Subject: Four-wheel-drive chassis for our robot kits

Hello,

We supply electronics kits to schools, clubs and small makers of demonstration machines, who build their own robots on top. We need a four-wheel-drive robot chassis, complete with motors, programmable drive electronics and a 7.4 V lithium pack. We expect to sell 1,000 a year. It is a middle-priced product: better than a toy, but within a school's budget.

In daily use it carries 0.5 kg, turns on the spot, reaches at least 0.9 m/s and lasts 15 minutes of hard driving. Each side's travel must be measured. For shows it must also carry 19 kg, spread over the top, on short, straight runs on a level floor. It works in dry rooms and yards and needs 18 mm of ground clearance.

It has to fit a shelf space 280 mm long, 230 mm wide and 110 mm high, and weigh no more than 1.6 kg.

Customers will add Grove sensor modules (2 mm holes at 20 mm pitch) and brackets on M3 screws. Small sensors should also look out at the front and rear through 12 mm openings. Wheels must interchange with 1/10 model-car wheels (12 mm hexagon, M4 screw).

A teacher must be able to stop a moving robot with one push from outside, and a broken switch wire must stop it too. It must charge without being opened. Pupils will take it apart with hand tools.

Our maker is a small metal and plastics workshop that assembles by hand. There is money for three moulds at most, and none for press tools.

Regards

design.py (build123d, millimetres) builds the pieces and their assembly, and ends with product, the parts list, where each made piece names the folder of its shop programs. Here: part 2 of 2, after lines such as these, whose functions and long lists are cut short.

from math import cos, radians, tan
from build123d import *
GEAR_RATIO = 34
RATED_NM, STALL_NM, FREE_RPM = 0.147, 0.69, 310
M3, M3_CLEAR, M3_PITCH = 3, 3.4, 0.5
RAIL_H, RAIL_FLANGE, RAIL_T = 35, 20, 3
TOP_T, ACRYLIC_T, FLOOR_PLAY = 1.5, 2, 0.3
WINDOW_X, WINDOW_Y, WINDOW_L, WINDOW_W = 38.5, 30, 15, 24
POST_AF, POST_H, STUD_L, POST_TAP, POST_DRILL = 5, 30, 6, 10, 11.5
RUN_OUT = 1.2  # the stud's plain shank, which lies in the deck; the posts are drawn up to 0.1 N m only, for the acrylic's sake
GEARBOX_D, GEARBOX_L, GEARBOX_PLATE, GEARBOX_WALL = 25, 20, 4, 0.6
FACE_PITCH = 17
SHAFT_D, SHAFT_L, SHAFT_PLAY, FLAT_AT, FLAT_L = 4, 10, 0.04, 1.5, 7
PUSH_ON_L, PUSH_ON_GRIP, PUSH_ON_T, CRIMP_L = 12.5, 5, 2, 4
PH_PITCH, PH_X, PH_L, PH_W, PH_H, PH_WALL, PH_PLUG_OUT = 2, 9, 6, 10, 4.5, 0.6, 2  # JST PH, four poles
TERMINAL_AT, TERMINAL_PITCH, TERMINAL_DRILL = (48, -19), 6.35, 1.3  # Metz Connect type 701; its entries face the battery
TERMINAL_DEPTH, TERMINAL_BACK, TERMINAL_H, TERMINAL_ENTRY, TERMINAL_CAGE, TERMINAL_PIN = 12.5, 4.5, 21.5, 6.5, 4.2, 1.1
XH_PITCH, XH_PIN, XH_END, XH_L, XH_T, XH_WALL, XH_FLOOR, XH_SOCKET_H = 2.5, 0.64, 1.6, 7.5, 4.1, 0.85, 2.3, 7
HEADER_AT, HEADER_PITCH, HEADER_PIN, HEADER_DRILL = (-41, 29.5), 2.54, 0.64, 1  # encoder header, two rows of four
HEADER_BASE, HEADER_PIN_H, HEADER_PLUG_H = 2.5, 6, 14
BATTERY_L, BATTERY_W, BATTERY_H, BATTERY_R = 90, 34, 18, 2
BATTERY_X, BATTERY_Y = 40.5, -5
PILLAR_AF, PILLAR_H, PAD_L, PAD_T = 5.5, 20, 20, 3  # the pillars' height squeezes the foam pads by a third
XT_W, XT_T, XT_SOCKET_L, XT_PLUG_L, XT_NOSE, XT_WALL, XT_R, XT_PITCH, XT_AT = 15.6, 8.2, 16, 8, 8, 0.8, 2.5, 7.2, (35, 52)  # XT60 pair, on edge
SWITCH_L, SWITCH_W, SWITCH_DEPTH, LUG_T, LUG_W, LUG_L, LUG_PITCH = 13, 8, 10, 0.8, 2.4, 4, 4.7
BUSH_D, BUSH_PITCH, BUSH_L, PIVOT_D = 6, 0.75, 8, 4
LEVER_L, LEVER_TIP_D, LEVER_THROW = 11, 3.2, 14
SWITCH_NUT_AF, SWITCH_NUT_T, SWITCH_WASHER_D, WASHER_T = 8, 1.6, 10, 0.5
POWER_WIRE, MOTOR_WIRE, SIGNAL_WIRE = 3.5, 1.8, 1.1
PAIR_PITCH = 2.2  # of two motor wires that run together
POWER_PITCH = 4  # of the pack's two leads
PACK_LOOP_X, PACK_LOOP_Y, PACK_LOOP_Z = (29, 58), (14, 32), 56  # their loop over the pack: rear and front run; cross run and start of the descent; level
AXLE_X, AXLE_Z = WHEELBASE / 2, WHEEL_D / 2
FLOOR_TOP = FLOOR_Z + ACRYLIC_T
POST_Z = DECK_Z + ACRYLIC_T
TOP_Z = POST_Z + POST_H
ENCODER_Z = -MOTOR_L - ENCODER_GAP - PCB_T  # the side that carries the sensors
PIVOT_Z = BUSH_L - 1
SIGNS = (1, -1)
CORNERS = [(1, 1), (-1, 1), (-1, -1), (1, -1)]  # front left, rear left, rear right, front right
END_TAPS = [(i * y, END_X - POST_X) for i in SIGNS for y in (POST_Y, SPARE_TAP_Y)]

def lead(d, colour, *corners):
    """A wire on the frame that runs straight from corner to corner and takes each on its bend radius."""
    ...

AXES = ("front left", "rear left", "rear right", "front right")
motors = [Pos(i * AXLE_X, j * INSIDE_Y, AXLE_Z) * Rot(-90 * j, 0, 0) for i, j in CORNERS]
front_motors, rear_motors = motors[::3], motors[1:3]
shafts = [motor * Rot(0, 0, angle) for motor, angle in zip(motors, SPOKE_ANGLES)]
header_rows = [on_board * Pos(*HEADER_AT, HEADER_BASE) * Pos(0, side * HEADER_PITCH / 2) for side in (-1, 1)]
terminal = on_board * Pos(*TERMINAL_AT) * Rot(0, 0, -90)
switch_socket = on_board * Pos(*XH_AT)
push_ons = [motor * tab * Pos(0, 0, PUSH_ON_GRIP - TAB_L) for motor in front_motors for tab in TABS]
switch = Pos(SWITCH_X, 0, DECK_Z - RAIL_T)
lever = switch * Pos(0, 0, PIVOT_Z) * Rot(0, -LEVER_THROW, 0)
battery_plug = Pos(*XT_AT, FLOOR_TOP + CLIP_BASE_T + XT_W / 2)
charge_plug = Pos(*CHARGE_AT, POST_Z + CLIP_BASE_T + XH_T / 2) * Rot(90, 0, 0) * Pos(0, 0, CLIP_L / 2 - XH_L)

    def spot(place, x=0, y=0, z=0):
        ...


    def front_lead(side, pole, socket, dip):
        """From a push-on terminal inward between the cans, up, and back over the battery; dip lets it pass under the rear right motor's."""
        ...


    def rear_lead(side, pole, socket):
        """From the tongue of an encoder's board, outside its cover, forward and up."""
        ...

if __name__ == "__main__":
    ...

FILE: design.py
    def encoder_lead(side, pin):
        """One of four wires that run above each other along the controller's rear edge to its header. The right motor's four make half a twist on the way."""
        start = spot(rear_motors[side], PH_X + PH_L + PH_PLUG_OUT, (1.5 - pin) * PH_PITCH, ENCODER_Z - PH_H / 2)
        end = spot(header_rows[side], (1.5 - pin) * HEADER_PITCH, 0, HEADER_PLUG_H)
        level, lane, climb = end.Z + 3.6 + 1.7 * pin, end.X + 3, end.X - side * pin * PH_PITCH
        twist = [(climb, -24, start.Z)] if side else []
        return lead(SIGNAL_WIRE, ("yellow", "white", "red", "black")[pin], start, (lane, start.Y, start.Z), (lane, -17, start.Z), *twist, (climb, -31, level), (end.X, end.Y, level), end)

    def pack_lead(side, colour):
        """Up from the pack's end and in a loose loop over it, so that the plug can be drawn off and lifted out while the pack stays clamped."""
        pin, inward = spot(battery_plug, XT_PLUG_L, 0, side * XT_PITCH / 2), side * POWER_PITCH / 2
        rear, front, y, cross = PACK_LOOP_X[0] + inward, PACK_LOOP_X[1] - inward, PACK_END - BATTERY_R, PACK_LOOP_Y[0] + inward
        loop = [(rear, y), (rear, cross), (front, cross), (front, PACK_LOOP_Y[1])]
        return lead(POWER_WIRE, colour, (rear, y, FLOOR_TOP + BATTERY_H), *[(*corner, PACK_LOOP_Z) for corner in loop], (front, pin.Y, pin.Z), pin)

    def feed_lead(side, colour):
        """From the XT60 socket straight into the screw terminal."""
        pin, cage = spot(battery_plug, -XT_SOCKET_L, 0, side * XT_PITCH / 2), spot(terminal, 0, -side * TERMINAL_PITCH / 2, TERMINAL_ENTRY)
        return lead(POWER_WIRE, colour, pin, pin - (4.7, 0, 0), cage + (TERMINAL_DEPTH - TERMINAL_BACK + 4.7, 0, 0), cage)

    def switch_lead(pole):
        """From a lug down, forward between the encoder covers, up, and down into the switch's plug."""
        lug, end = spot(switch, pole * LUG_PITCH, 0, -SWITCH_DEPTH - LUG_L), spot(switch_socket, (0.5 - pole) * XH_PITCH, 0, XH_FLOOR + XH_L)
        low, high, climb = lug.Z - 6, end.Z + 6.6, end.X - 16
        return lead(MOTOR_WIRE, "red", lug, (lug.X, end.Y, low), (climb, end.Y, low), (climb, end.Y, high), (end.X, end.Y, high), end)

    def charge_lead(pole, colour):
        """Up through the deck's window, and in a loose loop on the deck to the plug in its clip."""
        end, off, z = spot(charge_plug, pole * XH_PITCH, 0, XH_L), pole * XH_PITCH, POST_Z + SIGNAL_WIRE / 2 + 0.1
        x, y = WINDOW_X + off, PACK_END - BATTERY_R
        return lead(SIGNAL_WIRE, colour, (x, y, FLOOR_TOP + BATTERY_H), (x, y, z), (x, 50 + off, z), (22 - off, 50 + off, z), (22 - off, 12 + off, z), (end.X, 12 + off, z),
                    (end.X, end.Y - 16, z), (end.X, end.Y - 5, end.Z), end)

    PACK_END = BATTERY_Y + BATTERY_L / 2

    # Supply rails
    # - 7.4 V: battery (55 A, cut off by its protection at 50 A), XT60 pair (30 A, 60 A peak), 2.5 mm2 silicone wire, screw terminal (32 A), two MOSFETs in the return (100 A).
    #   The program keeps the pulses under 83% for the motors' 7 V. The pack then gives 5.5 A at the rated load, and 30 A for the seconds that all four motors can stand stalled.
    #   The toggle switch is the stop: it carries only the 1 mA that holds those two MOSFETs on, and they cut the battery from the whole board, also if a switch lead breaks.
    #   The pack is charged where it lies, switched off, by an outside balancing charger: out of its clip, the three-wire lead reaches 80 mm past the tyres.
    # - 5 V, 1 A, from the controller's step-down converter: microcontroller, encoders, Grove and servo headers.
    # - 12 V, 20 mA, from a regulator behind its 15 V step-up converter, so that it holds over the controller's input of 6 to 20 V: the four gate drivers.
    # Left motors: bridge 1 behind the slow 15 A fuse F1, sockets 1 and 2. Right motors: bridge 2 behind F2, sockets 3 and 4. These fuses (16 A holders) guard the bridges.
    # Red is on the same brush of every motor, and goes to pin 1 of the left sockets and pin 2 of the right ones, so that like signals drive both sides the same way.
    # Each motor takes 1.6 A loaded and 9 A stalled, through 10 A plugs and 0.75 mm2; a resettable fuse of its own (F3 to F6) holds 2 A and cuts a stall within 5 s.
    cables = [
        *[way(side, colour) for way in (pack_lead, feed_lead) for side, colour in ((-1, "red"), (1, "black"))],
        *[charge_lead(pole, colour) for pole, colour in ((-1, "red"), (0, "white"), (1, "black"))],
        *[switch_lead(pole) for pole in (0, 1)],
        *[front_lead(side, pole, socket, dip) for side, socket, dip in ((0, 1, 2 * PAIR_PITCH), (1, 3, 0)) for pole in (0, 1)],
        *[rear_lead(side, pole, socket) for side, socket in ((0, 0), (1, 2)) for pole in (0, 1)],
        *[encoder_lead(side, pin) for side in (0, 1) for pin in range(4)],
    ]

    def copies(name, *numbers):
        return [f"{name}-{n}" for n in numbers]

    def put(what, way, travel):
        return {"put": what, "from": list(way), "travel": travel}

    ABOVE, BELOW, FOUR = (0, 0, 1), (0, 0, -1), (1, 2, 3, 4)
    ROTORS = [["Armature-1"], ["Encoder armature-1", "Encoder magnet-1"], ["Encoder armature-2", "Encoder magnet-2"], ["Armature-2"]]
    ENCODERS = [[], ["Encoder-1", "Encoder cover-1"], ["Encoder-2", "Encoder cover-2"], []]
    BOARD_SOCKETS = [*copies("Motor socket", *FOUR), "Battery terminal-1", "Encoder header-1", "Switch socket-1"]
    GEARMOTOR = "gearmotor 25GA-370: brushed DC motor 6 V 1.6 A with spur gearbox 34:1; the rear two with a covered two-channel Hall encoder 5 V and flying motor leads"
    TOGGLE = "miniature toggle switch, on-off, 3 A at 30 V DC"
    GREEN, SMOKED = "#8fe36b anodised aluminium", "#17181a plastic"

    along_lever = lever.z_axis.direction * (LEVER_L + 1)
    order = [{"put": ["Side rail-1"]},
             {"group": "floor", "steps": [{"put": ["Floor-1"]}, put(copies("Battery pillar", *FOUR), ABOVE, 10), put(copies("Strip screw", *FOUR), BELOW, 15), put(["Plug clip-1"], ABOVE, 10)]},
             put(["@floor"], ABOVE, 40), put(copies("Floor washer", *FOUR), ABOVE, 40), put(copies("Floor screw", 3, 4), ABOVE, 40),
             put(["Side rail-2"], (0, 1, 0), 30), put(copies("Floor screw", 1, 2), ABOVE, 40),
             put(copies("Corner angle", *FOUR), ABOVE, 40), put(copies("Frame screw", *FOUR), (0, -1, 0), 10), put(copies("Frame screw", 5, 6, 7, 8), (0, 1, 0), 10),
             put(copies("Spacer", *FOUR), ABOVE, 40),
             {"group": "controller", "steps": [{"put": ["Controller-1"]}, put(BOARD_SOCKETS, ABOVE, 10)]},
             put(["@controller"], ABOVE, 35), put(copies("Board screw", *FOUR), ABOVE, 40)]
    for n, (i, j) in enumerate(CORNERS, 1):
        unit = [*ROTORS[n - 1], *ENCODERS[n - 1], *[f"{part}-{n}" for part in ("Motor can", "Pinion", "Gearbox", "Output bush", "Output shaft")]]
        order += [{"put": unit, "path": [[0, -j * (SHAFT_L + 0.5), 0], [0, 0, 40]]},
                  put(copies("Motor screw", 2 * n - 1, 2 * n), (0, j, 0), 10)]
    for n in sorted(range(4), key=lambda n: push_ons[n].position.Z):
        order.append({"put": [f"Push on terminal-{n + 1}"], "path": [[0, -SIGNS[n // 2] * (PUSH_ON_GRIP + 0.2), 0], [AXLE_X - push_ons[n].position.X, 0, 0], [0, 0, 30]]})
    order += [
        {"put": copies("Encoder plug", 1, 2), "path": [[PH_L, 0, 0], [0, 0, 30]]},
        put(["Supply socket-1"], ABOVE, 40), put(["Battery-1"], ABOVE, 40),
        *[{"group": f"strip {n}", "steps": [{"put": [f"Battery strip-{n}"]}, put([f"Battery pad-{n}"], BELOW, 10)]} for n in (1, 2)],
        *[put([f"@strip {n}"], ABOVE, 20) for n in (1, 2)], put(copies("Strip screw", 5, 6, 7, 8), ABOVE, 20),
        put(copies("Motor plug", *FOUR), ABOVE, 25), put(["Header plug-1"], ABOVE, 25), put(["Header plug-2"], ABOVE, 25),
        {"put": ["Battery plug-1"], "path": [[XT_NOSE + 1, 0, 0], [0, 0, 40]]},
        {"group": "rear end", "steps": [
            {"put": ["End rail-2"]},
            {"put": ["Switch-1", "Switch bush-1", "Switch lever-1"], "path": [[0, 0, -BUSH_L - 0.2], list(-along_lever), [30, 0, 0]]},
            *[{"put": [part], "path": [[0, 0, BUSH_L - RAIL_T + 0.2], list(along_lever)]} for part in ("Switch washer-1", "Switch nut-1")]]},
        put(["End rail-1"], ABOVE, 40), put(["@rear end"], ABOVE, 40),
        put(copies("Frame screw", 9, 10, 11, 12), (1, 0, 0), 10), put(copies("Frame screw", 13, 14, 15, 16), (-1, 0, 0), 10),
        put(["Switch plug-1"], ABOVE, 25)]
    for n, (i, j) in enumerate(CORNERS, 1):
        out = (0, j, 0)
        order += [put([f"Coupling-{n}"], out, 12), put([f"Set screw-{n}"], shafts[n - 1].y_axis.direction, 20),
                  {"group": f"wheel {n}", "steps": [{"put": [f"Rim-{n}"]}, put([f"Foam insert-{n}"], out, 35), put([f"Tyre-{n}"], out, 35)]},
                  put([f"@wheel {n}"], out, 25), put([f"Spring washer-{n}"], out, 20), put([f"Wheel screw-{n}"], out, 25)]
    order += [put(["Deck-1"], ABOVE, 30), put(["Plug clip-2"], ABOVE, 10), put(["Charge plug-1"], ABOVE, 20), put(copies("Post", *FOUR), ABOVE, 30), put(["Top plate-1"], ABOVE, 20),
              put(copies("Top washer", *FOUR), ABOVE, 10), put(copies("Top screw", *FOUR), ABOVE, 15)]

    def thread(male, d, pitch, start, end):
        return {"male": male, "d": d, "pitch": pitch, "from": list(start), "to": list(end)}

    product = {
        "name": "Four-wheel-drive robot chassis",
        "yearly": 1000,
        "pieces": {
            "Side rail": {"folder": "side_rail", "material": "aluminium 6061-T6", "finish": GREEN},
            "End rail": {"folder": "end_rail", "material": "aluminium 6061-T6", "finish": GREEN,
                         "threads": [thread(False, M3, M3_PITCH, (x, y, 0), (x, y, RAIL_T)) for x, y in END_TAPS]},
            "Corner angle": {"folder": "corner_angle", "material": "mild steel S235", "finish": "zinc steel"},
            "Floor": {"folder": "floor", "material": "acrylic", "finish": SMOKED},
            "Deck": {"folder": "deck", "material": "acrylic", "finish": SMOKED},
            "Top plate": {"folder": "top_plate", "material": "aluminium 6061-T6", "finish": GREEN},
            "Post": {"folder": "post", "material": "brass C360", "finish": "brass", "threads": [thread(True, M3, M3_PITCH, (0, 0, -RUN_OUT), (0, 0, -STUD_L))]},
            "Coupling": {"folder": "coupling", "material": "brass C360", "finish": "brass"},
            "Rim": {"folder": "rim", "material": "ABS", "finish": "chrome"},
            "Tyre": {"folder": "tyre", "material": "rubber NR", "finish": "black rubber"},
            "Foam insert": {"folder": "foam_insert", "material": "foam", "finish": "grey foam"},
            "Spacer": {"folder": "spacer", "material": "PA6", "finish": "white plastic"},
            "Battery strip": {"folder": "battery_strip", "material": "acrylic", "finish": "clear"},
            "Battery pad": {"folder": "battery_pad", "material": "foam", "finish": "black foam"},
            "Controller": {"folder": "controller", "material": "FR4", "finish": "black plastic"},
            "Gearbox": {"bought": GEARMOTOR, "finish": "steel", "material": "steel", "grams": 32,
                        "threads": [thread(False, M3, M3_PITCH, (i * FACE_PITCH / 2, 0, 0), (i * FACE_PITCH / 2, 0, -GEARBOX_PLATE)) for i in SIGNS]},
            "Output bush": {"bought": GEARMOTOR, "finish": "bronze", "material": "sintered bronze", "grams": 1},
            "Output shaft": {"bought": GEARMOTOR, "finish": "steel", "material": "steel", "grams": 4},
            "Pinion": {"bought": GEARMOTOR, "finish": "brass", "material": "brass", "grams": 0.3},
            "Motor can": {"bought": GEARMOTOR, "finish": "zinc steel", "material": "steel", "grams": 37},
            "Armature": {"bought": GEARMOTOR, "finish": "copper", "material": "steel", "grams": 20},
            "Encoder armature": {"bought": GEARMOTOR, "finish": "copper", "material": "steel", "grams": 20},
            "Encoder": {"bought": GEARMOTOR, "finish": "green plastic", "material": "FR4", "grams": 2},
            "Encoder magnet": {"bought": GEARMOTOR, "finish": "black plastic", "material": "ferrite", "grams": 1.5},
            "Encoder cover": {"bought": GEARMOTOR, "finish": "black plastic", "material": "ABS", "grams": 0.8},
            "Encoder plug": {"bought": "JST PHR-4 plug, 2 A", "finish": "white plastic", "material": "PA6", "grams": 0.3},
            "Push on terminal": {"bought": "push-on terminal 2.8 x 0.5, 10 A", "finish": "brass", "material": "brass", "grams": 0.3},
            "Motor socket": {"bought": "JST B2P-VH socket, 10 A", "finish": "white plastic", "material": "PA6", "grams": 0.6},
            "Motor plug": {"bought": "JST VHR-2N plug, 10 A", "finish": "white plastic", "material": "PA6", "grams": 0.8},
            "Battery terminal": {"bought": "screw terminal Metz Connect RT11L02HGLU, 6.35 mm, 4 mm2, 32 A", "finish": "#3fae6a plastic", "material": "PA6", "grams": 6},
            "Encoder header": {"bought": "pin header 2 x 4, 2.54 mm", "finish": "black plastic", "material": "PBT-GF30", "grams": 0.6},
            "Header plug": {"bought": "header plug 1 x 4, 2.54 mm", "finish": "black plastic", "material": "PA6", "grams": 0.5},
            "Switch socket": {"bought": "JST B2B-XH-A socket, 3 A", "finish": "white plastic", "material": "PA6", "grams": 0.2},
            "Switch plug": {"bought": "JST XHP-2 plug, 3 A", "finish": "white plastic", "material": "PA6", "grams": 0.2},
            "Battery": {"bought": "Li-polymer battery pack 7.4 V 2200 mAh 25C (55 A), two cells with 50 A protection board and thermistor", "finish": "#16306e plastic", "grams": 120},
            "Battery plug": {"bought": "XT60-F connector plug, 30 A, 60 A peak", "finish": "yellow plastic", "material": "PA6", "grams": 3.5},
            "Supply socket": {"bought": "XT60-M connector socket, 30 A, 60 A peak", "finish": "yellow plastic", "material": "PA6", "grams": 3.5},
            "Battery pillar": {"bought": "nylon hexagon standoff M3 x 20, tapped through", "finish": "black plastic", "material": "PA6", "grams": 0.5,
                               "threads": [thread(False, M3, M3_PITCH, (0, 0, 0), (0, 0, PILLAR_H))]},
            "Plug clip": {"bought": "self-adhesive nylon spring clip, 8 mm", "finish": "black plastic", "material": "PA6", "grams": 0.6, "flexible": True},
            "Charge plug": {"bought": "JST XHP-3 plug of the battery's balancing lead, 3 A", "finish": "white plastic", "material": "PA6", "grams": 0.3},
            "Switch": {"bought": TOGGLE, "finish": "#b0202a plastic", "material": "bakelite", "grams": 2.5},
            "Switch bush": {"bought": TOGGLE, "finish": "nickel", "material": "brass", "grams": 1.3, "threads": [thread(True, BUSH_D, BUSH_PITCH, (0, 0, 0), (0, 0, BUSH_L))]},
            "Switch lever": {"bought": TOGGLE, "finish": "chrome", "material": "brass", "grams": 0.8},
            "Switch washer": {"bought": "toothed lock washer 6 x 10 x 0.5", "finish": "nickel", "material": "steel", "grams": 0.2},  # drawn without its teeth
            "Switch nut": {"bought": "panel nut M6 x 0.75, 8 across flats", "finish": "nickel", "material": "brass", "grams": 0.4,
                           "threads": [thread(False, BUSH_D, BUSH_PITCH, (0, 0, 0), (0, 0, SWITCH_NUT_T))]},
            "Spring washer": {"bought": "spring washer DIN 7980 M4", "finish": "zinc steel", "material": "spring steel", "grams": 0.2},
            # Screws that go into metal, and the posts' studs, carry a nylon locking patch (liquid lockers craze acrylic); it isn't drawn
            "Frame screw": {"bought": "ISO10642 M3x6", "finish": "nickel"},
            "Motor screw": {"bought": "ISO10642 M3x6", "finish": "nickel"},
            "Floor screw": {"bought": "ISO7045 M3x6"},
            "Floor washer": {"bought": "ISO7089 M3"},
            "Top screw": {"bought": "ISO7045 M3x10", "finish": "nickel"},
            "Top washer": {"bought": "ISO7089 M3", "finish": "nickel"},
            "Board screw": {"bought": "ISO7045 M3x12"},
            "Strip screw": {"bought": "ISO7045 M3x8"},
            "Set screw": {"bought": "ISO4026 M3x4"},
            "Wheel screw": {"bought": "ISO7045 M4x8", "finish": "nickel"},
        },
        "bodies": {
            "frame": ["Side rail-1"],
            **{f"{axis} wheel": [f"{part}-{n}" for part in ("Output shaft", "Coupling", "Set screw", "Rim", "Foam insert", "Tyre", "Spring washer", "Wheel screw")] for n, axis in enumerate(AXES, 1)},
            **{f"{axis} armature": [*rotor, f"Pinion-{n}"] for n, (axis, rotor) in enumerate(zip(AXES, ROTORS), 1)},
            "lever": ["Switch lever-1"],
        },
        "joins": [
            *[[f"Tyre-{n}", f"Rim-{n}", "glue"] for n in FOUR],
            *[[f"Battery pad-{n}", f"Battery strip-{n}", "glue"] for n in (1, 2)],  # self-adhesive
            *[[f"Encoder plug-{n}", f"Encoder-{n}", "press"] for n in (1, 2)],
            *[[f"Header plug-{n}", "Encoder header-1", "press"] for n in (1, 2)],
            *[[f"Push on terminal-{n + 1}", f"Motor can-{(1, 4)[n // 2]}", "press"] for n in range(4)],
            ["Battery plug-1", "Supply socket-1", "press"],
            ["Switch plug-1", "Switch socket-1", "press"],
            *[[f"Motor plug-{n}", f"Motor socket-{n}", "snap"] for n in FOUR],
            *[[socket, "Controller-1", "solder"] for socket in BOARD_SOCKETS],
            ["Plug clip-1", "Floor-1", "glue"], ["Supply socket-1", "Plug clip-1", "clamp"],
            ["Plug clip-2", "Deck-1", "glue"], ["Charge plug-1", "Plug clip-2", "clamp"],
        ],
        "joints": [
            *[{"name": axis, "type": "hinge", "on": "frame", "moves": f"{axis} wheel", "at": list(motor.position), "axis": [0, 1, 0]} for axis, motor in zip(AXES, motors)],
            *[{"name": f"{axis} rotor", "type": "hinge", "on": "frame", "moves": f"{axis} armature", "at": list(spot(motor, z=-GEARBOX_L)), "axis": [0, 1, 0]} for axis, motor in zip(AXES, motors)],
            {"name": "power", "type": "hinge", "on": "frame", "moves": "lever", "at": list(spot(switch, z=PIVOT_Z)), "axis": [0, 1, 0], "range": [0, 2 * LEVER_THROW], "holds_by": ["Switch lever-1", "Switch bush-1"]},
        ],
        "couples": [{"follows": f"{axis} rotor", "drive": axis, "ratio": GEAR_RATIO, "between": [f"Pinion-{n}", f"Output shaft-{n}"], "unit": True} for n, axis in enumerate(AXES, 1)],
        "drives": [{"joint": axis, "by": [f"Motor can-{n}", rotor[0]], "rated": RATED_NM, "peak": STALL_NM, "speed": 6 * FREE_RPM} for n, (axis, rotor) in enumerate(zip(AXES, ROTORS), 1)],
        "rolls": {"along": [1, 0, 0], "wheels": [[axis, f"Tyre-{n}"] for n, axis in enumerate(AXES, 1)]},
        "tools": [{"on": "Top plate-1", "at": [0, 0, TOP_Z + TOP_T], "payload_kg": 19}],
        "carries": [{"on": ["Top plate-1"], "newtons": 190}],
        "cables": cables,
        "order": order,
        "show": [{"move": {"roll": 300}, "seconds": 1.6}, {"move": {"roll": -150}, "seconds": 2.2}, {"move": {"roll": 0}, "seconds": 1.2},
                 {"move": {"power": 2 * LEVER_THROW}, "seconds": 0.5}, {"move": {"power": 0}, "seconds": 0.5}],
        "spec": {"grams": 1400, "volts": 7.4},
    }
